Technical schools and small workshops want to teach and try out pick-and-place work on an ordinary table. Industrial arms are too heavy, too dear and too strong for that. We supply training equipment and need a desktop palletizing robot arm with a suction cup, sold complete with its controller. It picks up small parts with smooth, flat tops and stacks them in trays. The parts must stay level all the way.

The arm bolts to a bench or a machine plate and works indoors in dry air with light dust, for some hours a day. After switching on it must find its own position. It takes commands from a computer by USB or from a phone by Bluetooth. Users will open it, follow how it works and repair it with hand tools. They will also fit their own cup holders.

Price matters a great deal: this is a product at the cheap end, though it must feel like a machine and not a toy.

The maker is a small machine-building firm with milling, turning, sheet-metal work, welding, printing and an assembly room. Casting, moulding, forging, circuit boards and surface treatment can be bought from regular suppliers.

| Target or limit | Value |
|---|---|
| Payload, over the whole reach | 0.5 kg |
| Reach of the cup from the turning axis, at bench height | 280 mm |
| Turn about the vertical | at least 270° |
| Speed, turning / arm joints | 90°/s / 60°/s |
| Repeatability at the cup | ±1 mm |
| Footprint on the bench, without controller | at most 130 × 100 mm |
| Radius swept by the turning body beside and behind the axis, cables apart | at most 125 mm |
| Mass with controller | at most 3.3 kg |
| Supply | 12 V DC, 60 W |
| Cup holder thread | M8 × 0.75 |
| Volume | 600 a year |

**Design reasoning**

**What the half kilogram asks**

The payload weighs 4.9 N. I estimate 0.32 kg for the upper arm, 0.25 kg for the forearm and 0.06 kg for the tool. If the tool is kept level by linkage and the forearm is driven from the turret, the tool's own moment stays off the drives, and everything beyond the elbow acts on the shoulder as if it hung at the elbow.

- Shoulder, upper arm level: 0.81 kg × 9.81 × 0.135 m + 0.32 kg × 9.81 × 0.07 m = 1.3 N·m.
- Elbow, forearm level: 0.56 kg × 9.81 × 0.16 m + 0.25 kg × 9.81 × 0.06 m = 1.0 N·m.
- Reaching 60°/s in 0.15 s adds an estimated 0.25 N·m, still to be tested.
- Tipping at full reach: 1.4 N·m from the payload and about 0.7 from the arm, 2.1 in all.

The small footprint settles the mounting. Standing free, arm and load resist with 3.1 kg × 9.81 × 0.0395 m = 1.2 N·m, so the arm would fall over. Four M4 bench screws clamp base plate and feet.

**Link lengths from the far corner of the bench**

The shoulder is 113 mm above the bench, and the cup's lip is 47 mm ahead of the wrist and 53 mm below it. For the cup to touch the bench at 280 mm, the wrist must be 233 mm out and 60 mm below the shoulder, 241 mm away. Links of 135 and 160 mm get there with the elbow open to 109°. Two 130 mm links would need 135°, but the push rod meets the crank's hub at 133°. The controller keeps the opening within 20 to 125°.

**Where the motors sit, and what keeps the tool level**

| Choice | Kept | Rejected | Why it loses |
|---|---|---|---|
| Elbow drive | on the turret, with crank and push rod | at the elbow | 0.55 kg × 9.81 × 0.135 m adds 0.73 N·m; the shoulder needs 2.0 before it accelerates or bears the forearm's moment, and has 1.75 |
| Levelling | two parallelograms joined by a rocker | fourth drive at the wrist | even 0.2 kg adds 0.26 N·m, making 1.81 |
| Reduction | single-stage planetary, 10:1 | toothed belt, 10:1 | a 160-tooth pulley of 2 mm pitch is 102 mm across, where the reducer takes 42 |
| Turret support | its own double-row bearing | the reducer's shaft | 2.1 N·m on bearings 7 mm apart is 300 N each, and 0.01 mm of play there is 0.4 mm at the cup |

The shoulder and elbow gearmotors face each other on the shoulder axis. The third stands shaft down between the cheeks.

**Torque in hand**

Steppers hold position and need no encoders, which suits the price.

| Axis | Needed | Holding | Running (half of it) |
|---|---|---|---|
| Shoulder | 1.55 N·m | 0.42 × 1.4/1.5 × 10 × 0.9 = 3.5 | 1.75 |
| Elbow | 1.25 N·m | 3.5 | 1.75 |
| Base | 0.06 kg·m² × 1.57 rad/s ÷ 0.15 s = 0.6 N·m | 0.2 × 10 × 0.9 = 1.8 | 0.9 |

The base motor can only be 28 mm long. It ends 1.5 mm below the 15 mm foot radius of the upper arm, and a 40 mm motor would stand 10.5 mm into it. Each arm drive is 80.5 mm long outside its cheek, so the rear corners of the motors sweep a radius of 110 mm.

**Shoulder, elbow and rods**

The left upper-arm side is screwed to a keyed hub on the shoulder drive. The right one turns on a bearing on the crank's hub, so both cheeks carry the arm. At the elbow, two turned housings hold 8 × 19 × 6 mm bearings. The right one places the axle, and the left one floats on a wave washer that takes up tolerance.

Crank and forearm tail are both 32 mm long. If the elbow drive stalls with the arm folded, the push rod sees 3.5 ÷ (0.032 × sin 31°) = 212 N. Its eye has 12 mm² of section, giving 18 MPa. Its 9 × 3 mm body buckles at about 750 N.

**Finding zero**

Each axis homes toward a metal stop, and a roller switch trips less than a degree before it. The switches sit in slots for setting. They are wired on their opening contacts, so a broken lead stops the axis.

**Plates for 600 a year**

There are 35 made shapes, and dies or moulds for them would not be repaid at this volume. So the arm is built from flat profiles, simple bends and round pieces.

| Pieces | Material | Process, and what it asks |
|---|---|---|
| Arm sides, rods, crank, rocker, anchor, tool plate | 6061-T6, 3 mm | laser-cut; bearing seats reamed and threads tapped afterwards |
| Base plate, cheeks, switch plate | 6061-T6, 4 mm | laser-cut, then reamed and milled where position matters |
| Turret floor | 6061-T6 | milled in two set-ups; edge holes drilled in a jig |
| Wrist carrier | 6061-T6, 8 mm | laser-cut; lever thinned on the mill, then reamed and tapped |
| Switch guard, switch nut plates | 5052-H32, 2 and 1.5 mm | laser-cut and tapped |
| Hubs, housings, spacers | 6061-T6 | turned; fitting diameters in one chucking |
| Axles | stainless 303 | turned from bright bar |
| Covers, rear plate, pump bracket, controller box | 5052-H32, 1.5 and 2 mm | laser-cut and bent; holes close to a bend drilled later |
| Feet | acetal, 8 mm | laser-cut, drilled for brass inserts |
| Controller board | FR4 | bought to our layout |

Steel sides of the same thickness would weigh 2.9 times as much, and the shoulder drive would have to lift them.

**Vacuum, power and wires**

A 20 mm bellows cup seals on about 18.4 mm: 266 mm² × 0.05 N/mm² = 13 N, against 4.9 N of payload at rest. Starting the turret at full reach takes 0.28 m × 1.57 rad/s ÷ 0.15 s = 2.9 m/s²; with friction of 0.5 that asks 0.5 kg × (9.81 + 2.9 ÷ 0.5) = 7.8 N. Pump, relay board and 6 V converter ride on the turret; the vent valve is on the forearm. It is shut without current, as a valve that opens then would drop the part whenever the power fails. The relay feeds either the pump or, to let go, the valve. When the power returns, a resistor on the controller board holds the relay on the pump until the microcontroller has started, and the program leaves it there until told to let go. Otherwise the valve would open and drop a part still held; this is to be tested. The drivers are rated 2 A rms and set to 1.4 at most. A separate box holds them with the microcontroller and the radio, and carries a fan on one end.

A latching stop button cuts the current to the drives and leaves the pump running. The power switch would stop the pump too, and it lies within the arm's reach: wrist and tool plate get 271 + 76 = 347 mm from the turning axis. So the button has its own box on a 1 m lead, and the instructions keep it at least 360 mm off. Once it is released, the arm stays still until it is told to home.

One harness carries 21 leads and lies in a wide loop on the bench. The vacuum tube's loop at the shoulder is 115 mm long, against 108 needed with the upper arm level.

**Putting it together, and getting back in**

The turret floor is built up with its gearmotor and bearing and screwed to the base. The right cheek follows. The arm is stacked lying on its right side, up to the left cheek, and slides on as one. Rear plate and covers go on last. Two screws and a cable tie free the rear plate, and the right-hand motor's leads lie in an open notch, so they come out with their plugs on. Taking the whole linkage apart means taking off the left cheek. Hex keys, and cutters for the cable ties, do that; only pressed or bonded bearings need a puller.

**Check against the brief**

| Target | Verdict |
|---|---|
| 0.5 kg over the whole reach | met by calculation: the shoulder needs 1.55 of its 1.75 N·m, and the cup holds 13 N against 7.8 |
| Reach 280 mm | met at bench height, with the elbow open to 109° of the 125° allowed; the harness loop and, as drawn, the controller take up part of the bench |
| Turn 270° | met: 304° between stops, about 302° in use; the harness loop is to be tested over the whole turn |
| 90 and 60°/s | to be tested under load; by calculation the shoulder has 0.2 N·m in hand |
| Parts stay level | met by geometry; play to be tested |
| ±1 mm | to be tested; a full step is 0.18°, or 0.9 mm at full reach, so microstepping is needed, and nothing preloads the base reducer's play: the 2 mm allowed are 0.4° at full reach, so a reducer with clearly less play must be specified, or a preload added |
| Footprint | met: 111 × 79 mm of 130 × 100 |
| Swept radius | 110 mm without brakes, which leaves 15 mm for them; to be checked |
| 3.3 kg | estimated at 3.1 kg with the stop button and without brakes, which leaves 0.2 kg for them; to be weighed |
| 12 V, 60 W | estimated draw 35 W without brakes, as pump and valve never draw together; to be tested with them |
| M8 × 0.75 holder | met: 8.4 mm slot, 18 mm of adjustment |
| USB and Bluetooth | both are in the model: USB for computers and Bluetooth Low Energy for phones, as the older serial profile doesn't serve iPhones; our app for iPhones and Android phones isn't shown yet and must work before release |
| Finds its own position | switches and stops are drawn on all three axes; homing is to be tested, also from a sunken arm |
| Some hours a day | not shown: motor heat is to be tested, and the pump's life asked of its maker |
| Low price | not shown: still to be costed for 600 a year, with brakes |

Weak spots, to be settled before release:

- There are no brakes. Without power, or with the stop button pressed, the arm sinks. The need to hold it is missed: spring-applied brakes, fed through the stop button, must then hold shoulder and elbow, within the limits on swept radius, mass and supply. The brakes' price, length, mass and draw are to be worked out.
- Without power the cup keeps its vacuum only as long as cup, pump and valve stay tight; that time is still to be tested. If it is too short to take the part away, the leak must be closed, at the pump by a non-return valve.
- There are no encoders, so lost steps go unnoticed until the next homing. The controller must re-check zero during work; how often is to be worked out.
- Only the bearings' shields keep dust out. They suit light dust in dry air; the instructions must have the controller's vents cleaned.
- The limit on the elbow's opening lives in the controller, not in metal. A stop must be added short of the 133° where the push rod strikes.

The model below has no brakes yet. I won't release it without them.

design.py (build123d, millimetres) builds the pieces and their assembly, and ends with product, the parts list, where each made piece names the folder of its shop programs. Its other words: bodies: what moves as one, the first standing still; joins: how the copies of a body hold; joints: a tree, each at 0 in the pose drawn; stops: copies that meet at the end of a range; loops: pins that close a linkage; couples: gears, screws, belts and cables; followers: pushed along until they touch; cables: drawn only; order: each copy with the way it comes from, and how far; show: about six seconds of the product at work; stands: false if it is held, hung or bolted down; mounted: what a wall, door or bench holds; beside: lies by the product; yearly: how many are made in a year; spec: the ratings, loads, sizes and flows of such a product; drives: what moves each axis; tools: tool points with their payload; unit: two parts of one bought reducer or screw. Part 1 of 4:

FILE: design.py
"""Three-axis desktop palletizing arm with geared steppers, a suction cup and its controller."""
import math

from build123d import *


RIGHT, LEFT = -1, 1  # the sign of y, looking along the arm
UP = (Align.CENTER, Align.CENTER, Align.MIN)
DOWN = (Align.CENTER, Align.CENTER, Align.MAX)


def polar(r, angle, about=(0, 0)):
    return (about[0] + r * math.cos(math.radians(angle)), about[1] + r * math.sin(math.radians(angle)))


def ring(pcd, count, start=0, about=(0, 0)):
    return [polar(pcd / 2, start + 360 * k / count, about) for k in range(count)]


def turned_by(spot, angle):
    return polar(math.hypot(*spot), math.degrees(math.atan2(spot[1], spot[0])) + angle)


def both_sides(half):
    """An outline from its half at +y."""
    return half + [(x, -y, r) for x, y, r in reversed(half)]


UPPER_L, FORE_L = 135, 160  # between pivots
UPPER_ANGLE, FORE_ANGLE = 81, -49  # pivot lines above the horizontal
BASE_ANGLE = -77  # the base's front, from the arm's heading
BEAM_RISE = 11  # the forearm's beam above its pivot line
CRANK_R = 32  # crank and forearm tail
ANCHOR_R, ANCHOR_ANGLE = 27, 145  # first levelling parallelogram
LEVER_R, LEVER_ANGLE = 24, 54  # second levelling parallelogram
# The first of each range is a metal stop. With the axis on it, the home switch is set in its slots so that its lever is in by 9 degrees: it trips at 7.5 and
# bottoms at 10.5. The axes home at 2 degrees a second, stop within 0.02 degrees, and work from one degree off the stop.
BASE_RANGE = (-174.5, 130)  # from the base's front; at both ends the floor's lug meets the hub's pin
UPPER_RANGE = (100, 0)  # the left side's heel meets the anchor's upper spacer
FORE_RANGE = (10, -80)  # the crank meets the pin in the switch plate
BEAM_ANGLE = FORE_ANGLE + BEAM_RISE

# Stock, threads and fits
SKIN_T, BRACKET_T, LINK_T, FRAME_T, BLOCK_T = 1.5, 2, 3, 4, 8
M1_6, M2, M3, M4, M5 = 1.6, 2, 3, 4, 5
CLEAR = {M1_6: 2, M2: 2.4, M3: 3.4, M4: 4.5}
LEAD = 0.3  # lead-in chamfer
SEAT = 0.01  # a bearing's seat is reamed this much under (N7), as more would close the raceway; each ring goes in with retaining compound, up to its flange or a lip
SLIP = 0.02  # a journal is this much under its bore
DOWEL_D, DOWEL_L, DOWEL_SEAT = 3, 10, 2.98  # ISO 2338, pressed in
# Every screw and set screw on the arm and its base goes in with medium-strength thread-locker.

# Ball bearings: bore, outside, width, flange diameter, flange width
ROD_BEARING = (3, 10, 4, 11.5, 1)  # F623ZZ
WRIST_BEARING = (6, 13, 5, 15, 1.1)  # F686ZZ
ROCKER_BEARING = (8, 12, 3.5, 13.6, 0.8)  # MF128ZZ
IDLE_BEARING = (15, 21, 4, 23, 0.8)  # F6702ZZ
ELBOW_BEARING = (8, 19, 6, 0, 0)  # 698ZZ
SLEW_BEARING = (17, 26, 7, 0, 0)  # 3803-2Z, two rows in O: the turret's 2.1 N m of tipping is 160 N a row, against 2 kN static

# Gearmotors: NEMA 17 face, 42 mm single-stage planetary reducer
RATIO = 10  # sun 12, planets 48, ring 108 teeth
SUN_D, PLANET_D, GEAR_PLAY = 3.6, 14.4, 0.2  # pitch diameters at module 0.3
MOTOR_S, MOTOR_PITCH, MOTOR_PILOT, MOTOR_SHAFT = 42.3, 31, 22, 5
MOTOR_L, BASE_MOTOR_L = 40, 28
FRONT_CAP_L, REAR_CAP_L, ROTOR_D = 8, 9, 25
PLUG_W, PLUG_OUT, PLUG_T, PLUG_BACK = 14, 8, 5.5, 3  # JST PH, 6-way
PLUG_SHELF, PLUG_TAB, PLUG_TAB_T = 4.5, 5.5, 1.2  # the arm's motors have a shelf over the socket, the base's only its board
REDUCER_D, FLANGE_L, RING_L, ADAPTER_L, ADAPTER_PLATE = 42, 10.5, 17, 13, 4.5
REDUCER_L = FLANGE_L + RING_L + ADAPTER_L
PILOT_D, PILOT_H, REDUCER_PCD, REDUCER_TAP = 25, 2, 35, 7
POCKET_ANGLE, ACCESS_ANGLE, ACCESS_D = -112, -80, 8
MOUNT_ANGLE = POCKET_ANGLE + 45
SHAFT_D, SHAFT_L = 8, 21.5
SHAFT_COLLAR_D, SHAFT_COLLAR_H = 10.5, 2.5
KEY_W, KEY_L, KEY_TOP, KEYWAY_TOP = 3, 14, 5.2, 5.4  # DIN 6885
INNER_BEARING_D, INNER_BEARING_W = 16, 5  # 625 in the motor, 688 in the reducer

# Base
FOOT_T = BLOCK_T
BASE_TOP = FOOT_T + FRAME_T
BASE_HALF_W = 37
BASE_OUTLINE = both_sides([(-37, 14, 2), (-41, 17, 1.5), (-41, BASE_HALF_W, 2), (-23, BASE_HALF_W, 1.5), (-20, 33.5, 2), (20, 33.5, 2), (23, BASE_HALF_W, 1.5),
                           (55, BASE_HALF_W, 1), (55.5, 32.5, 2), (59, 29.5, 2), (64, 29, 1), (64, 16, 1.5), (61, 13.5, 2)])
FOOT_OUTLINE = [(-40, 24, 3), (70, 24, 3), (70, 39.5, 3), (23, 39.5, 2), (20, 36, 2), (-20, 36, 2), (-23, 39.5, 2), (-40, 39.5, 3)]
FOOT_SCREWS = [(32, 30), (-24, 30)]
BENCH_HOLES = [(46.5, 32), (-33, 32)]
BENCH_POCKET_D, BENCH_POCKET_H = 9.5, 2
INSERT_D, INSERT_L = 5, 6  # heat-set insert M4
DOG_SPOT, DOG_SPACER = (39, 0), 6
BASE_HUB_D, BASE_HUB_FLANGE_T, BASE_HUB_PILOT_D, BASE_HUB_PILOT_L = 42, 5, 16, 6
BASE_HUB_SHOULDER_D, BASE_HUB_SHOULDER, BASE_HUB_H = 19.5, 5.5, 13
BASE_HUB_SCREWS = ring(33, 4, 45)
SET_SCREW_L, BASE_SET_THREAD_R = 8, 13.5  # further out the set screws' holes are drilled clear
BASE_SET_SCREWS = [(0, KEY_TOP), (-90, (SHAFT_D - SLIP) / 2)]  # angle and the tip's radius: one on the key, one on the shaft; tightened last, they leave no play and no thrust
STOP_R = 18  # the stop pin also clocks the hub on the base plate

# Turret; heights from the shoulder axis
FLOOR_TOP = -85
FLOOR_UNDER = FLOOR_TOP - BLOCK_T
BOSS_D, BOSS_H, LUG_R, LUG_FILLET = 28.5, 2.5, 20.5, 2.6  # under the floor
STOP_HALF = math.degrees(math.asin(DOWEL_D / 2 / STOP_R))
LUG_FLANKS = (STOP_HALF - BASE_RANGE[0], 360 - STOP_HALF - BASE_RANGE[1])
SHOULDER_H = BASE_TOP + BASE_HUB_SHOULDER + BOSS_H - FLOOR_UNDER
CHEEK_IN = 22
CHEEK_OUT = CHEEK_IN + FRAME_T
FLOOR_REAR, TAIL_UNDER, TAIL_T = -21, 3, 2.5
FLOOR_OUTLINE = [(23, CHEEK_IN, 1), (-19, CHEEK_IN, 1), (-20, 16, 3), (-28, 15, 2), (-28, -5, 3), (-39, -6, 1.5), (-39, -15, 1.5), (-20, -16, 3), (-19, -CHEEK_IN, 1), (23, -CHEEK_IN, 1)]
TAIL_HOLES = [(-24.5, 10), (-24.5, -2)]
TAIL_EDGE, HARNESS_D = 15.6, 10  # the harness is tied down between the first hole and this edge
HARNESS_END = (TAIL_HOLES[0][0], (TAIL_HOLES[0][1] + TAIL_EDGE) / 2, FLOOR_UNDER + TAIL_UNDER + TAIL_T + HARNESS_D / 2)
FLOOR_MOUNTS = ring(REDUCER_PCD, 4, -MOUNT_ANGLE)
FLOOR_POCKET_D, FLOOR_POCKET_H = 6, 3.2
CSK_D, CSK_SUNK = 7.2, 0.24  # for ISO 10642 M3, whose head lies this far under the face
FLOOR_MID, CHEEK_FOOT = FLOOR_TOP - BLOCK_T / 2, FLOOR_UNDER - 1
CHEEK_SCREWS = [(x, FLOOR_MID) for x in (1.5, 18.5)]
CHEEK_TAP = 6.8
CHEEK_DOWELS, DOWEL_DEEP = (-12, 13.5), DOWEL_L - FRAME_T  # in the floor's edges; the outer ends of a cheek's two slots fit them
CHEEK_SLOT_RUN, CHEEK_SLOT_W = 5, DOWEL_D + SLIP
CHEEK_SLOTS = [(x - math.copysign(CHEEK_SLOT_RUN / 2, x), FLOOR_MID) for x in CHEEK_DOWELS]
CHEEK_NOTCHES, CHEEK_NOTCH_SIZE = [(x, CHEEK_FOOT) for x in (-7.5, 12.5)], (6, 3)
CHEEK_HEAD = [(-16, CHEEK_FOOT, 1), (23, CHEEK_FOOT, 1), (23, -91, 1), (29, -91, 1), (29, -79, 2), (23, -73, 2), (23, 8, 2), (10, 21, 2), (-19, 21, 2), (-30, 8, 2)]
RIGHT_CHEEK_OUTLINE = CHEEK_HEAD + [(-30, -72, 1), (-16, -72, 2)]
LEFT_CHEEK_OUTLINE = CHEEK_HEAD + [(-30, -34, 2), (-16, -38, 3)]
WIRE_NOTCH, WIRE_NOTCH_SIZE = (-30, -54), (12, 16)  # open to the rear edge: the leads are laid in with their plugs on, and the rear plate closes it
ANCHOR_SCREWS = [(-25.5, -11.5), (-25.5, -23.5)]
ANCHOR_SPACER, ANCHOR_SPACER_D = 10, 7
SPIGOT_D, SPIGOT_L, SPIGOT_SEAT = 5, 1.3, 1.5  # each spacer is piloted in the anchor and in the cheek
ANCHOR_PIVOT = polar(ANCHOR_R, ANCHOR_ANGLE)
ANCHOR_OUTLINE = [(-21.7, -28, 1.5), (-21.7, -14, 2), (-16, -8, 2), (-18, 14, 0), (-25, 17.5, 0), (-32, 9, 2), (-32, -28, 2)]
EYE_R = 4.7  # round a tapped pivot; on the anchor it is the cam of the shoulder's switch
SWITCH_PLATE_SCREWS = [(-24.5, -19), (-24.5, -31.5)]
SWITCH_PLATE_SPACER = 4
SWITCH_PLATE_OUTLINE = [(-21.5, -35, 1), (-21.5, -13.5, 1), (-35.5, -13.5, 1), (-35.5, -22, 1.5), (-38, -24, 1.5), (-38, -32, 1.5), (-32, -35, 1.5)]
GUARD_OUTLINE = [(-21.5, -6, 1), (-37, -6, 1), (-40, -10, 1), (-40, -16, 1), (-36, -19, 1), (-31, -19, 1), (-30, -23, 1), (-21.5, -23, 1)]
REAR_X, REAR_FLANGE_END, REAR_SPACER = -34, -19, 3
REAR_FLANGE_IN = CHEEK_OUT + REAR_SPACER
REAR_TOP, REAR_BOTTOM, REAR_EDGE = -36, -71, 27
REAR_SCREWS = [(-23.5, -40), (-23.5, -67)]
REAR_BEND_Y = BRACKET_T - REAR_FLANGE_IN
REAR_OUTLINE = [(REAR_BEND_Y, REAR_TOP, 0), (15, REAR_TOP, 2), (15, -22, 1.5), (REAR_EDGE, -22, 1.5), (REAR_EDGE, -74, 1.5), (18, -74, 1), (18, -64, 4), (10, -58, 4), (-6, -58, 4),
                (-12, -62, 2), (-13, REAR_BOTTOM, 1.5), (REAR_BEND_Y, REAR_BOTTOM, 0)]  # y, z
REAR_HOLES, REAR_HOLE_D = [(22.5, -60), (22.5, -68)], 2.5
REAR_WINDOW, REAR_WINDOW_SIZE = (-16, -58), (5, 8)
REAR_RELIEF_Z, REAR_RELIEF_H = -52, 12
TIE_SLOT, TIE_SLOT_SIZE = (19, -45), (3, 6)

# Home switches: 13 x 6 subminiature, with roller lever
SWITCH_L, SWITCH_H, SWITCH_T, SWITCH_BELOW, SWITCH_PITCH = 12.8, 6.5, 5.8, 1.5, 6.5
SWITCH_HINGE, SWITCH_REACH, SWITCH_LIFT, SWITCH_WIDE, SWITCH_ROLLER, SWITCH_RISE = (-5.4, 5.3), 10.8, 12.5, 3.2, 4.8, 3.4
SWITCH_PINS, SWITCH_PIN_L, SWITCH_SWING = (-5.08, 0, 5.08), 3.5, 10.5
BASE_SWITCH, ELBOW_SWITCH, SHOULDER_SWITCH = (-32, -10.5), (-31.5, -27.55), (35.5, 25.25)
SPARE_SWITCH = (98.5, 1.5)
BASE_SWITCH_HOLES = ring(SWITCH_PITCH, 2, 0, BASE_SWITCH)
ELBOW_SWITCH_HOLES = ring(SWITCH_PITCH, 2, 0, ELBOW_SWITCH)
SHOULDER_SWITCH_HOLES = ring(SWITCH_PITCH, 2, 90, SHOULDER_SWITCH)
SPARE_SWITCH_HOLES = ring(SWITCH_PITCH, 2, 0, SPARE_SWITCH)
SWITCH_POCKET_W, SWITCH_POCKET_H, SPARE_POCKET_W = 5.2, 1, 4.2
SWITCH_SET, SHOULDER_SWITCH_SET, NUT_PLATE_W = 1.5, 1, 4  # a switch slides this far each way in its slots

# Vacuum pump, its bracket and the two modules on the cheeks
PUMP_SPOT, PUMP_HEAD_D, PUMP_HEAD_L, PUMP_CAN_D, PUMP_CAN_L = (-15, 44), 27, 28, 24.4, 31
PUMP_NOZZLE_D, PUMP_NOZZLE_L, PUMP_INLET_DOWN = 4, 7.5, 12
PUMP_SCREWS = ring(21, 2, 195, PUMP_SPOT)[:1] + ring(21, 2, 95, PUMP_SPOT)[:1]
SHELF_TOP, SHELF_HALF_W, SHELF_R, SHELF_HOLE_D = -29, 19, 14.5, 6
BRACKET_SCREWS = [(-14.5, -21), (14.5, -21)]
BRACKET_LEG_TOP = -16.5
BOARD_SPACER, PCB_T = 3, 1.6
CONVERTER_SPOT, CONVERTER_SIZE = (-0.5, -58.5), (21, 43)
CONVERTER_SCREWS = [(-8, -73.5), (7, -43.5)]
RELAY_SPOT, RELAY_SIZE = (15, -59), (26, 50)
RELAY_SCREWS = [(5.5, -37.5), (5.5, -80.5)]

# Shoulder hubs and crank
HUB_D, HUB_STEP_D, HUB_FLANGE_D, HUB_FLANGE_T, HUB_SET_Z = 15, 16.5, 28, 5.5, 3
HUB_SCREWS = ring(22, 4, 45)
CRANK_BOSS_R, CRANK_TIP_R = 14.5, 4.5
ELBOW_STOP = polar(CRANK_TIP_R + DOWEL_D / 2, -105, polar(CRANK_R, FORE_RANGE[0] + BEAM_RISE + 180))

# Planes of the linkage, as y
FORE_IN = 9
FORE_OUT = FORE_IN + LINK_T
SIDE_GAP = 0.5
UPPER_IN = FORE_OUT + SIDE_GAP
UPPER_OUT = UPPER_IN + LINK_T
SHIM_T = 1
PUSH_ROD_Y = -FORE_IN + SHIM_T  # its right face
LEVEL_ROD_Y = 4  # the left face of both levelling rods
ROCKER_Y = LEVEL_ROD_Y + SHIM_T  # its right face
ANCHOR_Y = CHEEK_IN - ANCHOR_SPACER - LINK_T  # its right face
IDLE_IN = UPPER_OUT + IDLE_BEARING[4] - IDLE_BEARING[2]
# The left hub stops on its shaft's collar and places the arm; the right hub's step stops on the idle bearing and places the crank.
HUB_L = CHEEK_OUT - SHAFT_COLLAR_H - UPPER_IN + HUB_FLANGE_T
HUB_STEP_L = IDLE_IN - FORE_IN

# Rods and rocker
ROD_W, ROD_EYE_R, ROD_NECK, ROD_LUG, ROD_LUG_D = 9, 7, 22, 11, 3
ROCKER_BOSS_R = 9
LEVER_PIVOT = polar(LEVER_R, LEVER_ANGLE)

# Upper arm: x from the shoulder to the elbow, y to the rear
HEEL = turned_by(ANCHOR_SCREWS[0], -UPPER_RANGE[0])[0] + ANCHOR_SPACER_D / 2
UPPER_OUTLINE = [(0, -4, 0), (UPPER_L, -4, 0), (UPPER_L, 20, 0), (131, 34, 6), (126.5, 42, 3), (122, 45.5, 3), (HEEL, 45.5, 5), (HEEL, 0, 0)]
UPPER_FOOT_R, UPPER_HEAD_R = 15, 21
UPPER_WINDOW, UPPER_WINDOW_SIZE, UPPER_WINDOW_R = (72, 13.25), (60, 17.5), 3.5
UPPER_POSTS = [(29.5, 2.5), (112, 2.5)]
UPPER_COVER_SCREWS = [(27, 41), (102, 41)]
UPPER_COVER = (15, 112, 49.5)  # from, to, back
COVER_EAR_L, COVER_EAR_H, COVER_LEG_H = 20, 15, 12.5
TIE_MOUNTS, MOUNT_S, MOUNT_H = [(42, 39), (88, 39)], 12.5, 3.2  # inside the left side, for the tube and the leads

# Elbow
HOUSING_D, HOUSING_H, HOUSING_EDGE = 37, 7, 1
HOUSING_PILOT_D, HOUSING_PILOT_L, HOUSING_LIP_D = 22, 2.5, 15
# The right bearing is bonded on a shim and places the axle; the left one slides in its seat on a wave washer, which takes up the sides' tolerances
RING_GAP, ELBOW_SHIM = HOUSING_H - ELBOW_BEARING[2], (13, 18.9)
WAVE_D, WAVE_BORE, WAVE_T, WAVE_FREE = 18.6, 15.3, 0.25, 1.9
HOUSING_PCD, HOUSING_POCKET_D, HOUSING_POCKET_H, HOUSING_SPARE_D = 29, 7.6, 2, 3.5
HOUSING_SCREWS = ring(HOUSING_PCD, 3)  # the spigot takes the arm's load; M4 has four turns in the side, good for 4.6 kN, and is tightened to 1.5 N m (1.9 kN)
HOUSING_SPARES = ring(HOUSING_PCD, 3, 60)
END_PLAY = 0.6  # an axle ends this far inside its bearing, so that the screw clamps the ring
ELBOW_AXLE_HALF = UPPER_OUT + HOUSING_H - END_PLAY
COLLAR_D, ELBOW_TAP = 10, 10
ROCKER_SEAT_Y = ROCKER_Y - ROCKER_BEARING[4]
ELBOW_SPACER_L = UPPER_OUT + HOUSING_H - ELBOW_BEARING[2] - FORE_OUT
ROCKER_SPACER_L = FORE_IN - ROCKER_SEAT_Y - ROCKER_BEARING[2]

# Forearm: x along the beam from the elbow, y up
FORE_WRIST = polar(FORE_L, -BEAM_RISE)
FORE_TAIL = (-CRANK_R, 0)
FORE_OUTLINE = [(-6, 35, 0.8), (-7, 32.2, 0.8), (-25.5, 27, 30), (-39, -4.7, 4), (-20, -4.7, 3), (-11, -14, 12), (7, -14, 12), (14, -8.5, 4), (122.5, -8.5, 6),
                (141, -42, 6), (156.5, -46, 14), (170, -36, 13), (167, -2, 20), (150, 35, 7), (129, 35, 1), (126, 39.5, 1), (29, 39.5, 1), (26, 35, 1)]
FORE_WINDOW, FORE_WINDOW_SIZE, FORE_WINDOW_R = (83, 7.25), (87, 11.5), 2.5
FORE_POSTS = [(25.5, -1.5), (142, -25)]
FORE_TOP_POSTS = [(31.5, 32), (123, 32)]  # their countersunk screws lie under the cover's ears
FORE_COVER_SCREWS = [(37.5, 33), (117, 33)]
FORE_COVER = (26.5, 129, 42.6)
FORE_ACCESS, FORE_ACCESS_D, TAIL_ACCESS_D = polar(LEVER_R, LEVER_ANGLE - BEAM_ANGLE, FORE_WRIST), 8.5, 5
VALVE_SPOT, VALVE_W, VALVE_H, VALVE_CAN_L, VALVE_FRAME_L, VALVE_HEAD_L = (37, -3.5), 12, 13, 13, 17, 4
VALVE_TIES = (7, 20)  # along the valve
TIE_W, TIE_T = 2.5, 1
TUBE_D, MOTOR_WIRE, SIGNAL_WIRE, SUPPLY_WIRE, LEAD_ROOM = 5, 1.3, 1.1, 1.7, 1.3  # silicone 3 x 5; 24, 26 and 20 AWG; a layer of leads under a tie
POST_TIE_Y = 2.5  # the valve's leads are tied to the standoff on each side of the elbow

# Wrist and tool: x forward, y up, from the wrist axis
TOOL_Z, JAW_T, MOUTH_X = -14, 5, 21
CARRIER_OUTLINE = [(-10, -3, 8), (-6, 8.5, 7), (5.5, 9, 4), (9, 26.5, 4), (20, 23, 4), (28, 10, 4), (28, -6, 0.8), (MOUTH_X, -6, 0.5), (MOUTH_X, TOOL_Z, 0.5), (34, TOOL_Z, 0.5),
                   (34, TOOL_Z - JAW_T, 1), (6, TOOL_Z - JAW_T, 5)]
CARRIER_STEP, LEVER_T, WRIST_COLLAR_D, WRIST_SPACER_BORE, WRIST_TAP = 9.5, 4, 8, 6.1, 8
WRIST_RING_OUT = FORE_OUT + WRIST_BEARING[4]
WRIST_SHOULDER = WRIST_RING_OUT - WRIST_BEARING[2]
WRIST_AXLE_HALF = WRIST_RING_OUT - END_PLAY
WRIST_WASHER = (4.3, 9, 0.8)
WRIST_FLOAT = 0.5  # the left bearing slides in its seat, with its flange this far off the side
WRIST_SPACER_L = WRIST_SHOULDER + WRIST_FLOAT - BLOCK_T / 2
TOOL_OUTLINE = both_sides([(MOUTH_X + 0.6, 4, 0.5), (33, 4, 1), (35, 7, 1), (76, 7, 1.5)])
TOOL_SCREWS = [(25, 0), (31, 0)]
TOOL_SLOT, TOOL_SLOT_SIZE = (55, 0), (26, 8.4)
TOOL_HOLES, TOOL_HOLE_D = [(37.5, 0), (72, 0)], 3
CUP_X, CUP_D, CUP_H = 47, 20, 18
HOLDER_THREAD, HOLDER_ROD, HOLDER_NUT_AF, HOLDER_NUT_H = 8, 5, 11, 2.5  # M8 x 0.75
SLEEVE_TOP, SLEEVE_END, HEX_TOP, HEX_END, HOLDER_AF = -3, -19, -26, -35, 12
PORT_Z, BARB_L = (HEX_TOP + HEX_END) / 2, 13

# Controller: x from the fan's end, y from the middle
BOX_L, BOX_W, BOX_H = 130, 70, 44
BOX_SPOT, BOX_ANGLE = (157.5, -60.5), 42
TRAY_H = BOX_H - SKIN_T
BEND_OUT = 2 * SKIN_T  # outside radius
RETURN_W, RETURN_END, CORNER_GAP = 11, 4, 0.5
CLINCH_D = 4.2  # hole for an M3 self-clinching nut or standoff
LID_SCREWS = [(x, y) for x in (33, 112) for y in (-28.5, 28.5)]
LID_HALF_W, LIP_H, LIP_FROM = 33.5, 8, 7.5
HARNESS_Y, HARNESS_W, HARNESS_Z = 19, 12.5, 34.5
SIDE_VENTS, SIDE_VENT_SIZE = [(117, z) for z in (12, 17, 24.5, 29.5)], (13, 2.8)
SIDE_WINDOW, SIDE_WINDOW_SIZE = (86, 21), (9, 8)
FLOOR_SLOTS, FLOOR_SLOT_L, FLOOR_SLOT_H = (35, 115), 13, 4.5
LID_VENTS, LID_VENT_SIZE = [(x, 10.5) for x in (104, 110, 116)], (3, 23)
LID_WINDOWS = [((9.5, 18), (8, 14)), ((95, 18), (6, 8)), ((126, 16), (3.5, 6.5)), ((126, -11), (3.5, 6.5))]
FAN_S, FAN_T, FAN_PITCH, FAN_BORE, FAN_HUB, FAN_BLADES, FAN_SUNK = 40, 10, 32, 37.4, 23, 9, 3
FAN_SPOT, FAN_OPENING = (-13, 22.5), 33  # y, z
FAN_SCREWS = ring(FAN_PITCH * math.sqrt(2), 4, 45, FAN_SPOT)
POWER_SPOT, POWER_CUT, POWER_RIM, POWER_DEPTH = (-19, 31), (19.2, 13), (21, 15), 12.5
INLET_SPOT, INLET_D = (17, 31), 8
USB_SPOT, USB_CUT = (0, 22.2), (12, 8)
SHIELD_X, SHIELD_L, SHIELD_W, SHIELD_Z = 12, 114, 46, 6
SHIELD_POSTS = [(x, y) for x in (17, 121) for y in (-18.5, 18.5)]
NANO_SPOT, RADIO_SPOT = (104, 0), (87, -16.6)
DRIVER_SPOTS = [(x, -11.5) for x in (31, 49, 67)]
MOTOR_SOCKETS = [(x, 3.5) for x, _ in DRIVER_SPOTS]
HOME_SOCKET, VACUUM_SOCKET, FAN_SOCKET, SUPPLY_TERMINAL = (34, 18), (53, 18), (17, 4), (104, 16)
HEADER_H, SOCKET_PITCH, SOCKET_H = 2.5, 2.5, 10
PIN_PITCH, PIN_S, PIN_GRIP, PIN_L, STRIP_W, STRIP_H, STRIP_DEEP = 2.54, 0.64, 0.04, 6, 2.5, 8.5, 6.5  # pin headers and their sockets
DRIVER_ROWS, DRIVER_PINS, NANO_ROWS, NANO_PINS, RADIO_PINS = 12.7, 8, 15.24, 15, 4
TERMINAL_PITCH, TERMINAL_W, TERMINAL_H = 5, 7.5, 10

# Stop button, in its own box on the bench: the tool plate's end can't get beyond 347 from the base's axis
BUTTON_BOX_SPOT, BUTTON_BOX_S, BUTTON_BOX_H = (400, 60), 70, 50
BUTTON_TERMINAL, BUTTON_EXIT, BUTTON_LEAD_D = (70, 16), (26, 15), 5  # the exit as y, z


def rounded(corners):
    """A face through (x, y, radius) corners."""
    with BuildSketch() as face:
        points = [c[:2] for c in corners]
        turning = sum(a[0] * b[1] - b[0] * a[1] for a, b in zip(points, points[1:] + points[:1]))
        Polygon(*(points if turning > 0 else points[::-1]), align=None)
        for x, y, r in corners:
            if r:
                fillet(face.vertices().sort_by_distance((x, y, 0))[0], r)
    return face.sketch


def web(a, ra, b, rb):
    """Two round ends and the straight flanks that touch both."""
    way = math.degrees(math.atan2(b[1] - a[1], b[0] - a[0]))
    flank = math.degrees(math.acos((ra - rb) / math.dist(a, b)))
    with BuildSketch() as face:
        with BuildLine():
            ThreePointArc(polar(ra, way + flank, a), polar(ra, way + 180, a), polar(ra, way - flank, a))
            Line(polar(ra, way - flank, a), polar(rb, way - flank, b))
            ThreePointArc(polar(rb, way - flank, b), polar(rb, way, b), polar(rb, way + flank, b))
            Line(polar(rb, way + flank, b), polar(ra, way + flank, a))
        make_face()
    return face.sketch


def kinks(sketch):
    """The corners of a sketch's outline that are still sharp."""
    edges = sketch.faces()[0].outer_wire().edges()
    found = []
    for v in sketch.vertices():
        ways = [e % end for e in edges for end in (0, 1) if (e @ end - Vector(v)).length < 1e-4]
        if len(ways) == 2 and ways[0].cross(ways[1]).length > 0.02:
            found.append(v)
    return found


def holes(spots, d):
    with Locations(*spots):
        Hole(d / 2)


def seats(spots, d, top):
    """Reamed bores with a lead-in on the face at z = top."""
    with Locations(*[(*s, top) for s in spots]):
        CounterSinkHole(d / 2, d / 2 + LEAD, counter_sink_angle=90)


def countersinks(spots, face, up):
    """For M3 screws, opening on the face at z = face, which looks up or down."""
    with Locations(*[Location((*s, face), (0 if up else 180, 0, 0)) for s in spots]):
        CounterSinkHole(CLEAR[M3] / 2, CSK_D / 2, counter_sink_angle=90)


def switch_slots(spots, travel, turn):
    """Slots for a switch's screws, through a piece that lies within 10 of z = 0."""
    with BuildSketch() as slots:
        with Locations(*spots):
            SlotCenterToCenter(2 * travel, CLEAR[M1_6], rotation=turn)
    extrude(slots.sketch, amount=10, both=True, mode=Mode.SUBTRACT)


def spigot_seats(face, up):
    """For the anchor's spacers, opening on the face at z = face, which looks up or down."""
    with Locations(*[Location((*s, face), (0 if up else 180, 0, 0)) for s in ANCHOR_SCREWS]):
        CounterBoreHole(CLEAR[M3] / 2, SPIGOT_D / 2, SPIGOT_SEAT)


def window(spot, size, r):
    with Locations(spot):
        RectangleRounded(*size, r, mode=Mode.SUBTRACT)


def turned(profile):
    """Revolves (radius, z) corners about Z."""
    with BuildSketch(Plane.XZ) as section:
        add(rounded([(r, z, 0) for r, z in profile]))
    revolve(section.sketch, Axis.Z)


def keyway(z0, z1):
    with Locations((KEYWAY_TOP / 2, 0, z0)):
        Box(KEYWAY_TOP, KEY_W, z1 - z0, align=UP, mode=Mode.SUBTRACT)


def elbow_bend(plane, centre, quadrant, t, length):
    """A quarter bend of inside radius t about centre, from the plane along its normal."""
    with BuildSketch(plane) as section:
        with Locations(centre):
            Circle(2 * t)
            Circle(t, mode=Mode.SUBTRACT)
        with Locations((centre[0] + quadrant[0] * t, centre[1] + quadrant[1] * t)):
            Rectangle(2 * t, 2 * t, mode=Mode.INTERSECT)
    extrude(section.sketch, amount=length)


def mirrored(spots):
    return [(x, side * y) for side in (LEFT, RIGHT) for x, y in spots]


# ---------------------------------------------------------------- base

def make_base_plate():
    with BuildPart() as plate:
        with BuildSketch():
            add(rounded(BASE_OUTLINE))
        extrude(amount=FRAME_T)
        with BuildSketch(Plane.XY.offset(FRAME_T)):  # pockets for the bench screws, open to the edge
            with Locations(*[(x, y + math.copysign(BENCH_POCKET_D / 2, y)) for x, y in mirrored(BENCH_HOLES)]):
                SlotCenterToCenter(BENCH_POCKET_D, BENCH_POCKET_D, rotation=90)
        extrude(amount=-BENCH_POCKET_H, mode=Mode.SUBTRACT)
        holes(mirrored(BENCH_HOLES + FOOT_SCREWS), CLEAR[M4])
        holes(BASE_HUB_SCREWS, CLEAR[M3])
        holes([DOG_SPOT], M3)
        seats([(STOP_R, 0)], DOWEL_D + SLIP, FRAME_T)
        seats([(0, 0)], BASE_HUB_PILOT_D, FRAME_T)
    return plate.part


def make_foot():
    with BuildPart() as foot:
        with BuildSketch():
            add(rounded(FOOT_OUTLINE))
        extrude(amount=FOOT_T)
        holes(FOOT_SCREWS, INSERT_D)
        holes(BENCH_HOLES, CLEAR[M4])
    return foot.part


def base_hub_profile():
    pilot, rim, shoulder, journal = BASE_HUB_PILOT_D / 2 - 0.02, BASE_HUB_D / 2, BASE_HUB_SHOULDER_D / 2, (SLEW_BEARING[0] - SLIP) / 2
    return [(pilot - 0.5, -BASE_HUB_PILOT_L), (pilot, 0.5 - BASE_HUB_PILOT_L), (pilot, 0), (rim, 0), (rim, BASE_HUB_FLANGE_T), (shoulder, BASE_HUB_FLANGE_T),
            (shoulder, BASE_HUB_SHOULDER), (journal, BASE_HUB_SHOULDER), (journal, BASE_HUB_H - 0.5), (journal - 0.5, BASE_HUB_H)]


def radial(angle, r, z):
    """A place whose z points away from the axis."""
    return Rot(0, 0, angle) * Location((r, 0, z), (0, 90, 0))


def make_base_hub():
    with BuildPart() as hub:
        turned([(0, -BASE_HUB_PILOT_L), *base_hub_profile(), (0, BASE_HUB_H)])
        seats([(0, 0)], SHAFT_D, BASE_HUB_H)
        keyway(-BASE_HUB_PILOT_L, BASE_HUB_H)
        holes(BASE_HUB_SCREWS, M3)
        seats([(-STOP_R, 0)], DOWEL_SEAT, BASE_HUB_FLANGE_T)
        with Locations(*[radial(angle, BASE_HUB_D / 2, BASE_HUB_FLANGE_T / 2) for angle, _ in BASE_SET_SCREWS]):
            CounterBoreHole(M3 / 2, CLEAR[M3] / 2, BASE_HUB_D / 2 - BASE_SET_THREAD_R, (BASE_HUB_D - SHAFT_D) / 2 + 1)
    return hub.part


# ---------------------------------------------------------------- turret

def boss_outline():
    """The ring round the slewing bearing, with the stop lug."""
    first, last = LUG_FLANKS
    with BuildSketch() as outline:
        Circle(LUG_R)
        add(rounded([(0, 0, 0), (*polar(2 * LUG_R, first), 0), (*polar(2 * LUG_R, last), 0)]), mode=Mode.INTERSECT)
        Circle(BOSS_D / 2)
        fillet([v for v in kinks(outline.sketch_local) if math.hypot(v.X, v.Y) < STOP_R], LUG_FILLET)
    return outline.sketch


def floor_edges(spots):
    """Places on both edges of the floor, whose z points outward."""
    return [Location((x, side * CHEEK_IN, BLOCK_T / 2), (-90 * side, 0, 0)) for side in (RIGHT, LEFT) for x in spots]


def make_turret_floor():
    with BuildPart() as floor:
        with BuildSketch():
            add(rounded(FLOOR_OUTLINE))
        extrude(amount=BLOCK_T)
        with Locations((FLOOR_REAR, 0, TAIL_UNDER)):  # the tail is thinned from both faces for the home switch
            Box(30, 60, BLOCK_T, align=(Align.MAX, Align.CENTER, Align.MAX), mode=Mode.SUBTRACT)
        with Locations((FLOOR_REAR, 0, TAIL_UNDER + TAIL_T)):
            Box(30, 60, BLOCK_T, align=(Align.MAX, Align.CENTER, Align.MIN), mode=Mode.SUBTRACT)
        extrude(boss_outline(), amount=-BOSS_H)
        seats([(0, 0)], PILOT_D, BLOCK_T)
        with Locations(Location((0, 0, -BOSS_H), (180, 0, 0))):
            CounterSinkHole((SLEW_BEARING[1] - SEAT) / 2, (SLEW_BEARING[1] - SEAT) / 2 + LEAD, SLEW_BEARING[2], 90)
        with Locations(*[Location(s, (180, 0, 0)) for s in FLOOR_MOUNTS]):
            CounterBoreHole(CLEAR[M3] / 2, FLOOR_POCKET_D / 2, FLOOR_POCKET_H)
        holes(TAIL_HOLES, M3)
        switch_slots(BASE_SWITCH_HOLES, SWITCH_SET, 90)
        with Locations(*floor_edges([x for x, _ in CHEEK_SCREWS])):
            Cylinder(M3 / 2, CHEEK_TAP, align=DOWN, mode=Mode.SUBTRACT)
        with Locations(*floor_edges(CHEEK_DOWELS)):
            CounterSinkHole(DOWEL_SEAT / 2, DOWEL_SEAT / 2 + LEAD, DOWEL_DEEP + 1, 90)
    return floor.part


def cheek_mounts(side):
    return ring(REDUCER_PCD, 4, side * MOUNT_ANGLE)


def cheek_outline(corners):
    with BuildSketch() as outline:
        add(rounded(corners))
        for spot in CHEEK_NOTCHES:
            window(spot, CHEEK_NOTCH_SIZE, 0.5)
        with Locations(*CHEEK_SLOTS):
            SlotCenterToCenter(CHEEK_SLOT_RUN, CHEEK_SLOT_W, mode=Mode.SUBTRACT)
    return outline.sketch


def make_right_cheek():
    with BuildPart() as cheek:
        with BuildSketch():
            add(cheek_outline(RIGHT_CHEEK_OUTLINE))
            window(WIRE_NOTCH, WIRE_NOTCH_SIZE, 3)
        extrude(amount=FRAME_T)
        seats([(0, 0)], PILOT_D, FRAME_T)
        countersinks(cheek_mounts(RIGHT), 0, False)
        holes(CHEEK_SCREWS + SWITCH_PLATE_SCREWS, CLEAR[M3])
        holes(REAR_SCREWS + CONVERTER_SCREWS, M3)
    return cheek.part


def make_left_cheek():
    with BuildPart() as cheek:
        extrude(cheek_outline(LEFT_CHEEK_OUTLINE), amount=FRAME_T)
        with Locations(Location((0, 0, 0), (180, 0, 0))):
            seats([(0, 0)], PILOT_D, 0)
        countersinks(cheek_mounts(LEFT), FRAME_T, True)
        holes(CHEEK_SCREWS, CLEAR[M3])
        spigot_seats(FRAME_T, True)
        holes(BRACKET_SCREWS + RELAY_SCREWS, M3)
    return cheek.part


def make_anchor():
    with BuildPart() as anchor:
        with BuildSketch() as outline:
            add(rounded(ANCHOR_OUTLINE))
            with Locations(ANCHOR_PIVOT):
                Circle(EYE_R)
            fillet(kinks(outline.sketch_local), 2)
        extrude(amount=LINK_T)
        holes([ANCHOR_PIVOT], M3)
        spigot_seats(0, False)
    return anchor.part


def anchor_spacer_profile():
    spigot, rim, end = (SPIGOT_D - SLIP) / 2, ANCHOR_SPACER_D / 2, ANCHOR_SPACER + SPIGOT_L
    return [(spigot - LEAD, -SPIGOT_L), (spigot, LEAD - SPIGOT_L), (spigot, 0), (rim, 0), (rim, ANCHOR_SPACER), (spigot, ANCHOR_SPACER), (spigot, end - LEAD), (spigot - LEAD, end)]


def make_anchor_spacer():
    with BuildPart() as post:
        turned([(0, -SPIGOT_L), *anchor_spacer_profile(), (0, ANCHOR_SPACER + SPIGOT_L)])
        holes([(0, 0)], M3)
    return post.part


def make_switch_plate():
    with BuildPart() as plate:
        with BuildSketch():
            add(rounded(SWITCH_PLATE_OUTLINE))
        extrude(amount=FRAME_T)
        holes(SWITCH_PLATE_SCREWS, M3)
        seats([ELBOW_STOP], DOWEL_SEAT, FRAME_T)
        switch_slots(ELBOW_SWITCH_HOLES, SWITCH_SET, 90)
    return plate.part


def make_switch_nut_plate():
    with BuildPart() as plate:
        with BuildSketch():
            SlotCenterToCenter(SWITCH_PITCH, NUT_PLATE_W)
        extrude(amount=SKIN_T)
        holes(ring(SWITCH_PITCH, 2), M1_6)
    return plate.part


def make_switch_guard():
    with BuildPart() as guard:
        with BuildSketch():
            add(rounded(GUARD_OUTLINE))
        extrude(amount=BRACKET_T)
        holes(BASE_SWITCH_HOLES, M1_6)
    return guard.part


def make_rear_plate():
    t = BRACKET_T
    corner = (REAR_X + 2 * t, REAR_BEND_Y)
    with BuildPart() as plate:
        with BuildSketch(Plane.YZ.offset(REAR_X)):
            add(rounded(REAR_OUTLINE))
            window(REAR_WINDOW, REAR_WINDOW_SIZE, 1)
            window(TIE_SLOT, TIE_SLOT_SIZE, 1)
            with Locations(*REAR_HOLES):
                Circle(REAR_HOLE_D / 2, mode=Mode.SUBTRACT)
        extrude(amount=t)
        elbow_bend(Plane.XY.offset(REAR_BOTTOM), corner, (-1, -1), t, REAR_TOP - REAR_BOTTOM)
        with BuildSketch(Plane.XZ.offset(REAR_FLANGE_IN)):
            add(rounded([(corner[0], REAR_BOTTOM, 0), (REAR_FLANGE_END, REAR_BOTTOM, 2), (REAR_FLANGE_END, REAR_TOP, 2), (corner[0], REAR_TOP, 0)]))
            with Locations(*REAR_SCREWS):
                Circle(CLEAR[M3] / 2, mode=Mode.SUBTRACT)
        extrude(amount=t)
        with Locations((REAR_X, -REAR_FLANGE_IN - t, REAR_RELIEF_Z)):  # window through the bend
            Box(2 * (2 * t + 1), 2 * (2 * t + 1), REAR_RELIEF_H, mode=Mode.SUBTRACT)
    return plate.part


def make_pump_bracket():
    t, w = BRACKET_T, SHELF_HALF_W
    y0, z0 = CHEEK_OUT + 2 * t, SHELF_TOP + t
    px, py = PUMP_SPOT
    with BuildPart() as bracket:
        with BuildSketch(Plane.XY.offset(SHELF_TOP)) as shelf:
            add(rounded([(-w, y0, 0), (w, y0, 0), (w, y0 + 5, 2), (px + SHELF_R, y0 + 5, 3), (px + SHELF_R, py + SHELF_R, SHELF_R - 0.5), (px - SHELF_R, py + SHELF_R, SHELF_R - 0.5),
                         (px - SHELF_R, y0 + 6, 5), (-w, y0 + 2, 0)]))
            with Locations(PUMP_SPOT):
                Circle(SHELF_HOLE_D / 2, mode=Mode.SUBTRACT)
            with Locations(*PUMP_SCREWS):
                Circle(CLEAR[M2] / 2, mode=Mode.SUBTRACT)
        extrude(amount=-t)
        elbow_bend(Plane.YZ.offset(-w), (y0, z0), (-1, -1), t, 2 * w)
        with BuildSketch(Plane.XZ.offset(-CHEEK_OUT)):
            add(rounded([(-w, z0, 0), (w, z0, 0), (w, BRACKET_LEG_TOP, 1.5), (-w, BRACKET_LEG_TOP, 1.5)]))
            Circle(REDUCER_D / 2 + 0.5, mode=Mode.SUBTRACT)
            with Locations(*BRACKET_SCREWS):
                Circle(CLEAR[M3] / 2, mode=Mode.SUBTRACT)
        extrude(amount=-t)
    return bracket.part


# ---------------------------------------------------------------- linkage

def shoulder_hub_profile():
    journal, step, rim, shoulder = (HUB_D - SLIP) / 2, (HUB_STEP_D - SLIP) / 2, HUB_FLANGE_D / 2, HUB_FLANGE_T + HUB_STEP_L
    return [(rim, 0), (rim, HUB_FLANGE_T), (step, HUB_FLANGE_T), (step, shoulder), (journal, shoulder), (journal, HUB_L - 0.5), (journal - 0.5, HUB_L)]


def make_shoulder_hub():
    with BuildPart() as hub:
        turned([(0, 0), *shoulder_hub_profile(), (0, HUB_L)])
        seats([(0, 0)], SHAFT_D, HUB_L)
        keyway(0, HUB_L)
        holes(HUB_SCREWS, CLEAR[M3])
        with Locations(radial(180, 0, HUB_SET_Z)):  # set screw, opposite the key
            Cylinder(M3 / 2, HUB_FLANGE_D, align=UP, mode=Mode.SUBTRACT)
    return hub.part


def make_crank():
    with BuildPart() as crank:
        with BuildSketch():
            add(web((0, 0), CRANK_BOSS_R, (CRANK_R, 0), CRANK_TIP_R))
        extrude(amount=LINK_T)
        seats([(0, 0)], HUB_STEP_D, LINK_T)
        holes([(CRANK_R, 0), *HUB_SCREWS], M3)
    return crank.part


def make_rod(length, opposed=False):
    """Each bearing's flange lies under its pivot screw's head, so the rod is captive; opposed: the second goes in from the other face."""
    with BuildPart() as rod:
        with BuildSketch() as outline:
            with Locations((length / 2, 0)):
                Rectangle(length, ROD_W)
            add(web((0, 0), ROD_EYE_R, (ROD_NECK, 0), ROD_W / 2 - 0.5))
            add(web((length, 0), ROD_EYE_R, (length - ROD_NECK, 0), ROD_W / 2 - 0.5))
            fillet(kinks(outline.sketch_local), 20)
        extrude(amount=LINK_T)
        with Locations(Location((0, 0, LINK_T)), Location((length, 0, 0), (180, 0, 0)) if opposed else Location((length, 0, LINK_T))):
            seats([(0, 0)], ROD_BEARING[1] - SEAT, 0)
        holes([(ROD_LUG, 0), (length - ROD_LUG, 0)], ROD_LUG_D)
    return rod.part


def make_long_rod():
    return make_rod(UPPER_L)


def make_forearm_rod():
    return make_rod(FORE_L, opposed=True)


def make_rocker():
    with BuildPart() as rocker:
        with BuildSketch() as outline:
            add(web((0, 0), ROCKER_BOSS_R, ANCHOR_PIVOT, EYE_R))
            add(web((0, 0), ROCKER_BOSS_R, LEVER_PIVOT, EYE_R))
            fillet(kinks(outline.sketch_local), 6)
        extrude(amount=LINK_T)
        seats([(0, 0)], ROCKER_BEARING[1] - SEAT, LINK_T)
        holes([ANCHOR_PIVOT, LEVER_PIVOT], M3)
    return rocker.part


# ---------------------------------------------------------------- arms

ELBOW_SPOT = (UPPER_L, 0)
HOUSING_TAPS = ring(HOUSING_PCD, 3, 0, ELBOW_SPOT)


def upper_side_outline():
    with BuildSketch() as outline:
        add(rounded(UPPER_OUTLINE))
        Circle(UPPER_FOOT_R)
        with Locations(ELBOW_SPOT):
            Circle(UPPER_HEAD_R)
        fillet(kinks(outline.sketch_local), 3)
        window(UPPER_WINDOW, UPPER_WINDOW_SIZE, UPPER_WINDOW_R)
    return outline.sketch


def make_right_upper_side():
    with BuildPart() as side:
        extrude(upper_side_outline(), amount=LINK_T)
        seats([(0, 0)], IDLE_BEARING[1] - SEAT, LINK_T)
        seats([ELBOW_SPOT], HOUSING_PILOT_D, LINK_T)
        holes(UPPER_POSTS, CLEAR[M3])
        holes(UPPER_COVER_SCREWS, M3)
        holes(HOUSING_TAPS, M4)
    return side.part

def make_left_upper_side():
    with BuildPart() as side:
        extrude(upper_side_outline(), amount=LINK_T)
        with BuildSketch():  # pockets over the two places for a switch
            with Locations(SHOULDER_SWITCH):
                SlotCenterToCenter(SWITCH_PITCH, SWITCH_POCKET_W, rotation=90)
            with Locations(SPARE_SWITCH):
                SlotCenterToCenter(SWITCH_PITCH, SPARE_POCKET_W)
        extrude(amount=SWITCH_POCKET_H, mode=Mode.SUBTRACT)
        switch_slots(SHOULDER_SWITCH_HOLES, SHOULDER_SWITCH_SET, 0)
        seats([(0, 0)], HUB_STEP_D, LINK_T)
        with Locations(Location((*ELBOW_SPOT, 0), (180, 0, 0))):
            seats([(0, 0)], HOUSING_PILOT_D, 0)
        holes(UPPER_POSTS, CLEAR[M3])
        holes(UPPER_COVER_SCREWS + HUB_SCREWS, M3)
        holes(HOUSING_TAPS, M4)
        holes(SPARE_SWITCH_HOLES, M1_6)
    return side.part


def forearm_side_outline():
    with BuildSketch() as outline:
        add(rounded(FORE_OUTLINE))
        window(FORE_WINDOW, FORE_WINDOW_SIZE, FORE_WINDOW_R)
        with Locations(FORE_ACCESS):
            Circle(FORE_ACCESS_D / 2, mode=Mode.SUBTRACT)
        with Locations(*FORE_POSTS):
            Circle(CLEAR[M3] / 2, mode=Mode.SUBTRACT)
    return outline.sketch


def make_right_forearm_side():
    with BuildPart() as side:
        extrude(forearm_side_outline(), amount=LINK_T)
        seats([(0, 0)], ELBOW_BEARING[0], LINK_T)
        seats([FORE_WRIST], WRIST_BEARING[1] - SEAT, LINK_T)
        holes([FORE_TAIL, *FORE_COVER_SCREWS], M3)
        countersinks(FORE_TOP_POSTS, LINK_T, True)
    return side.part


def make_left_forearm_side():
    with BuildPart() as side:
        extrude(forearm_side_outline(), amount=LINK_T)
        with Locations(Location((0, 0, 0), (180, 0, 0))):
            seats([(0, 0)], ELBOW_BEARING[0], 0)
        with Locations(Location((*FORE_WRIST, 0), (180, 0, 0))):
            seats([(0, 0)], WRIST_BEARING[1] + SLIP, 0)
        holes([FORE_TAIL], TAIL_ACCESS_D)
        holes(FORE_COVER_SCREWS, M3)
        countersinks(FORE_TOP_POSTS, 0, False)
    return side.part


def make_cover(sizes, inside, screws):
    """A channel over two arm sides: its back lies at +y, its legs at +z and -z."""
    (start, end, back), t = sizes, SKIN_T
    root, ear, edge = back - 2 * t, back - COVER_EAR_H, back - COVER_LEG_H
    with BuildPart() as cover:
        with Locations((start, back, 0)):
            Box(end - start, t, 2 * (inside - t), align=(Align.MIN, Align.MAX, Align.CENTER))
        for side in (-1, 1):
            elbow_bend(Plane.YZ.offset(start), (root, side * (inside - t)), (1, side), t, end - start)
        with BuildSketch(Plane.XY.offset(inside), Plane.XY.offset(-inside - t)):
            add(rounded([(start, root, 0), (start, ear, 4), (start + COVER_EAR_L - 2, ear, 2), (start + COVER_EAR_L, edge, 2), (end - COVER_EAR_L, edge, 2),
                         (end - COVER_EAR_L + 2, ear, 2), (end, ear, 4), (end, root, 0)]))
            with Locations(*screws):
                Circle(CLEAR[M3] / 2, mode=Mode.SUBTRACT)
        extrude(amount=t)
    return cover.part


def make_upper_cover():
    return make_cover(UPPER_COVER, UPPER_OUT, UPPER_COVER_SCREWS)


def make_forearm_cover():
    return make_cover(FORE_COVER, FORE_OUT, FORE_COVER_SCREWS)


def housing_profiles():
    """Outside and inside, from the pilot's end to the outer face."""
    pilot, rim, seat, lip = HOUSING_PILOT_D / 2 - 0.02, HOUSING_D / 2, (ELBOW_BEARING[1] + SLIP) / 2, HOUSING_LIP_D / 2
    outside = [(pilot - LEAD, -HOUSING_PILOT_L), (pilot, LEAD - HOUSING_PILOT_L), (pilot, 0), (rim, 0), (rim, HOUSING_H - HOUSING_EDGE), (rim - HOUSING_EDGE, HOUSING_H)]
    inside = [(lip, -HOUSING_PILOT_L), (lip, 0), (seat, 0), (seat, HOUSING_H - LEAD), (seat + LEAD, HOUSING_H)]
    return outside, inside


def make_elbow_housing():
    outside, inside = housing_profiles()
    with BuildPart() as housing:
        turned(outside + inside[::-1])
        with BuildSketch(Plane.XY.offset(HOUSING_H)):  # pockets for the screw heads, open to the rim
            with PolarLocations((HOUSING_PCD + HOUSING_POCKET_D) / 2, len(HOUSING_SCREWS)):
                SlotCenterToCenter(HOUSING_POCKET_D, HOUSING_POCKET_D)
        extrude(amount=-HOUSING_POCKET_H, mode=Mode.SUBTRACT)
        holes(HOUSING_SCREWS, CLEAR[M4])
        holes(HOUSING_SPARES, HOUSING_SPARE_D)
    return housing.part


def axle_profile(half, journal_d, collar_d, collar_from, collar_to):
    j, c = (journal_d - SLIP) / 2, collar_d / 2
    return [(j - LEAD, -half), (j, LEAD - half), (j, collar_from), (c, collar_from), (c, collar_to), (j, collar_to), (j, half - LEAD), (j - LEAD, half)]


ELBOW_AXLE = axle_profile(ELBOW_AXLE_HALF, ELBOW_BEARING[0], COLLAR_D, -FORE_IN, ROCKER_SEAT_Y)
WRIST_AXLE = axle_profile(WRIST_AXLE_HALF, WRIST_BEARING[0], WRIST_COLLAR_D, -WRIST_SHOULDER, -BLOCK_T / 2)


def make_axle(profile, thread, deep):
    half = profile[-1][1]
    with BuildPart() as axle:
        turned([(0, -half), *profile, (0, half)])
        with Locations(Location((0, 0, half)), Location((0, 0, -half), (180, 0, 0))):
            Cylinder(thread / 2, deep, align=DOWN, mode=Mode.SUBTRACT)
    return axle.part


def make_elbow_axle():
    return make_axle(ELBOW_AXLE, M5, ELBOW_TAP)


def make_wrist_axle():
    return make_axle(WRIST_AXLE, M4, WRIST_TAP)


def make_sleeve(bore, outside, length):
    with BuildPart() as sleeve:
        Cylinder(outside / 2, length, align=UP)
        Hole(bore / 2)
    return sleeve.part


SPACER_BORE = 8.1


def make_elbow_spacer():
    return make_sleeve(SPACER_BORE, COLLAR_D, ELBOW_SPACER_L)


def make_rocker_spacer():
    return make_sleeve(SPACER_BORE, COLLAR_D, ROCKER_SPACER_L)


def make_wrist_spacer():
    return make_sleeve(WRIST_SPACER_BORE, WRIST_COLLAR_D, WRIST_SPACER_L)


def make_carrier():
    with BuildPart() as carrier:
        with BuildSketch():
            add(rounded(CARRIER_OUTLINE))
        extrude(amount=BLOCK_T)
        with Locations((0, CARRIER_STEP, 0)):  # the lever is thinned for the rod's eye
            Box(80, 30, BLOCK_T - LEVER_T, align=(Align.CENTER, Align.MIN, Align.MIN), mode=Mode.SUBTRACT)
        seats([(0, 0)], WRIST_BEARING[0], BLOCK_T)
        holes([LEVER_PIVOT], M3)
        with Locations(*[Location((x, TOOL_Z, BLOCK_T / 2), (90, 0, 0)) for x, _ in TOOL_SCREWS]):
            Cylinder(CLEAR[M3] / 2, JAW_T, align=UP, mode=Mode.SUBTRACT)
    return carrier.part


def make_tool_plate():
    with BuildPart() as plate:
        with BuildSketch():
            add(rounded(TOOL_OUTLINE))
            window(TOOL_SLOT, TOOL_SLOT_SIZE, 3)
        extrude(amount=LINK_T)
        holes(TOOL_SCREWS, M3)
        holes(TOOL_HOLES, TOOL_HOLE_D)
    return plate.part


# ---------------------------------------------------------------- controller

def make_controller_tray():
    t, r, half = SKIN_T, BEND_OUT, BOX_W / 2
    flat, wall, low, top = half - r, half - t - CORNER_GAP, r + 1, TRAY_H - r
    end_wall = [(-flat, r, 0), (flat, r, 0), (flat, low, 0), (wall, low, 0)]
    other_side = [(-wall, TRAY_H, 0.5), (-wall, low, 0), (-flat, low, 0)]
    lip, notch = BOX_H - LIP_H - CORNER_GAP, HARNESS_Z - HARNESS_W / 2
    with BuildPart() as tray:
        with BuildSketch():
            add(rounded([(r, -flat, 0), (BOX_L - r, -flat, 0), (BOX_L - r, flat, 0), (r, flat, 0)]))
            with Locations(*SHIELD_POSTS):
                Circle(CLINCH_D / 2, mode=Mode.SUBTRACT)
        extrude(amount=t)
        # end with the fan
        elbow_bend(Plane.XZ.offset(-flat), (r, r), (-1, -1), t, 2 * flat)
        with BuildSketch(Plane.YZ):
            add(rounded(end_wall + [(wall, lip, 0.5), (HARNESS_Y + HARNESS_W / 2, lip, 0.5), (HARNESS_Y + HARNESS_W / 2, notch, 1.5), (HARNESS_Y - HARNESS_W / 2, notch, 1.5),
                                    (HARNESS_Y - HARNESS_W / 2, lip, 0.5), (LIP_FROM - CORNER_GAP, lip, 0.5), (LIP_FROM - CORNER_GAP, TRAY_H, 0.5)] + other_side))
            for spots, d in (([FAN_SPOT], FAN_OPENING), (FAN_SCREWS, CLINCH_D)):
                with Locations(*spots):
                    Circle(d / 2, mode=Mode.SUBTRACT)
        extrude(amount=t)
        # end with the inlets
        elbow_bend(Plane.XZ.offset(-flat), (BOX_L - r, r), (1, -1), t, 2 * flat)
        with BuildSketch(Plane.YZ.offset(BOX_L - t)):
            add(rounded(end_wall + [(wall, TRAY_H, 0.5)] + other_side))
            window(POWER_SPOT, POWER_CUT, 0.2)
            window(USB_SPOT, USB_CUT, 1.5)
            with Locations(INLET_SPOT, BUTTON_EXIT):
                Circle(INLET_D / 2 + 0.1, mode=Mode.SUBTRACT)
        extrude(amount=t)
        # sides, and the flanges that carry the lid
        for side in (LEFT, RIGHT):
            elbow_bend(Plane.YZ.offset(RETURN_END), (side * flat, r), (side, -1), t, BOX_L - 2 * RETURN_END)
            with BuildSketch(Plane.XZ.offset(-side * half)):
                add(rounded([(RETURN_END, r, 0), (BOX_L - RETURN_END, r, 0), (BOX_L - RETURN_END, low, 0), (BOX_L, low, 0.5), (BOX_L, top - 1, 0.5), (BOX_L - RETURN_END, top - 1, 0),
                             (BOX_L - RETURN_END, top, 0), (RETURN_END, top, 0), (RETURN_END, top - 1, 0), (0, top - 1, 0.5), (0, low, 0.5), (RETURN_END, low, 0)]))
                with Locations(*SIDE_VENTS):
                    SlotOverall(*SIDE_VENT_SIZE, mode=Mode.SUBTRACT)
                if side == LEFT:
                    window(SIDE_WINDOW, SIDE_WINDOW_SIZE, 1)
            extrude(amount=side * t)
            elbow_bend(Plane.YZ.offset(RETURN_END), (side * flat, top), (side, 1), t, BOX_L - 2 * RETURN_END)
            with BuildSketch(Plane.XY.offset(TRAY_H - t)):
                add(rounded([(RETURN_END, side * flat, 0), (BOX_L - RETURN_END, side * flat, 0), (BOX_L - RETURN_END, side * (half - RETURN_W), 2), (RETURN_END, side * (half - RETURN_W), 2)]))
                with Locations(*LID_SCREWS):
                    Circle(CLINCH_D / 2, mode=Mode.SUBTRACT)
            extrude(amount=t)
            with Locations(*[(x, side * half, 0) for x in FLOOR_SLOTS]):
                Box(FLOOR_SLOT_L, 2 * FLOOR_SLOT_H, 2 * FLOOR_SLOT_H, mode=Mode.SUBTRACT)
    return tray.part
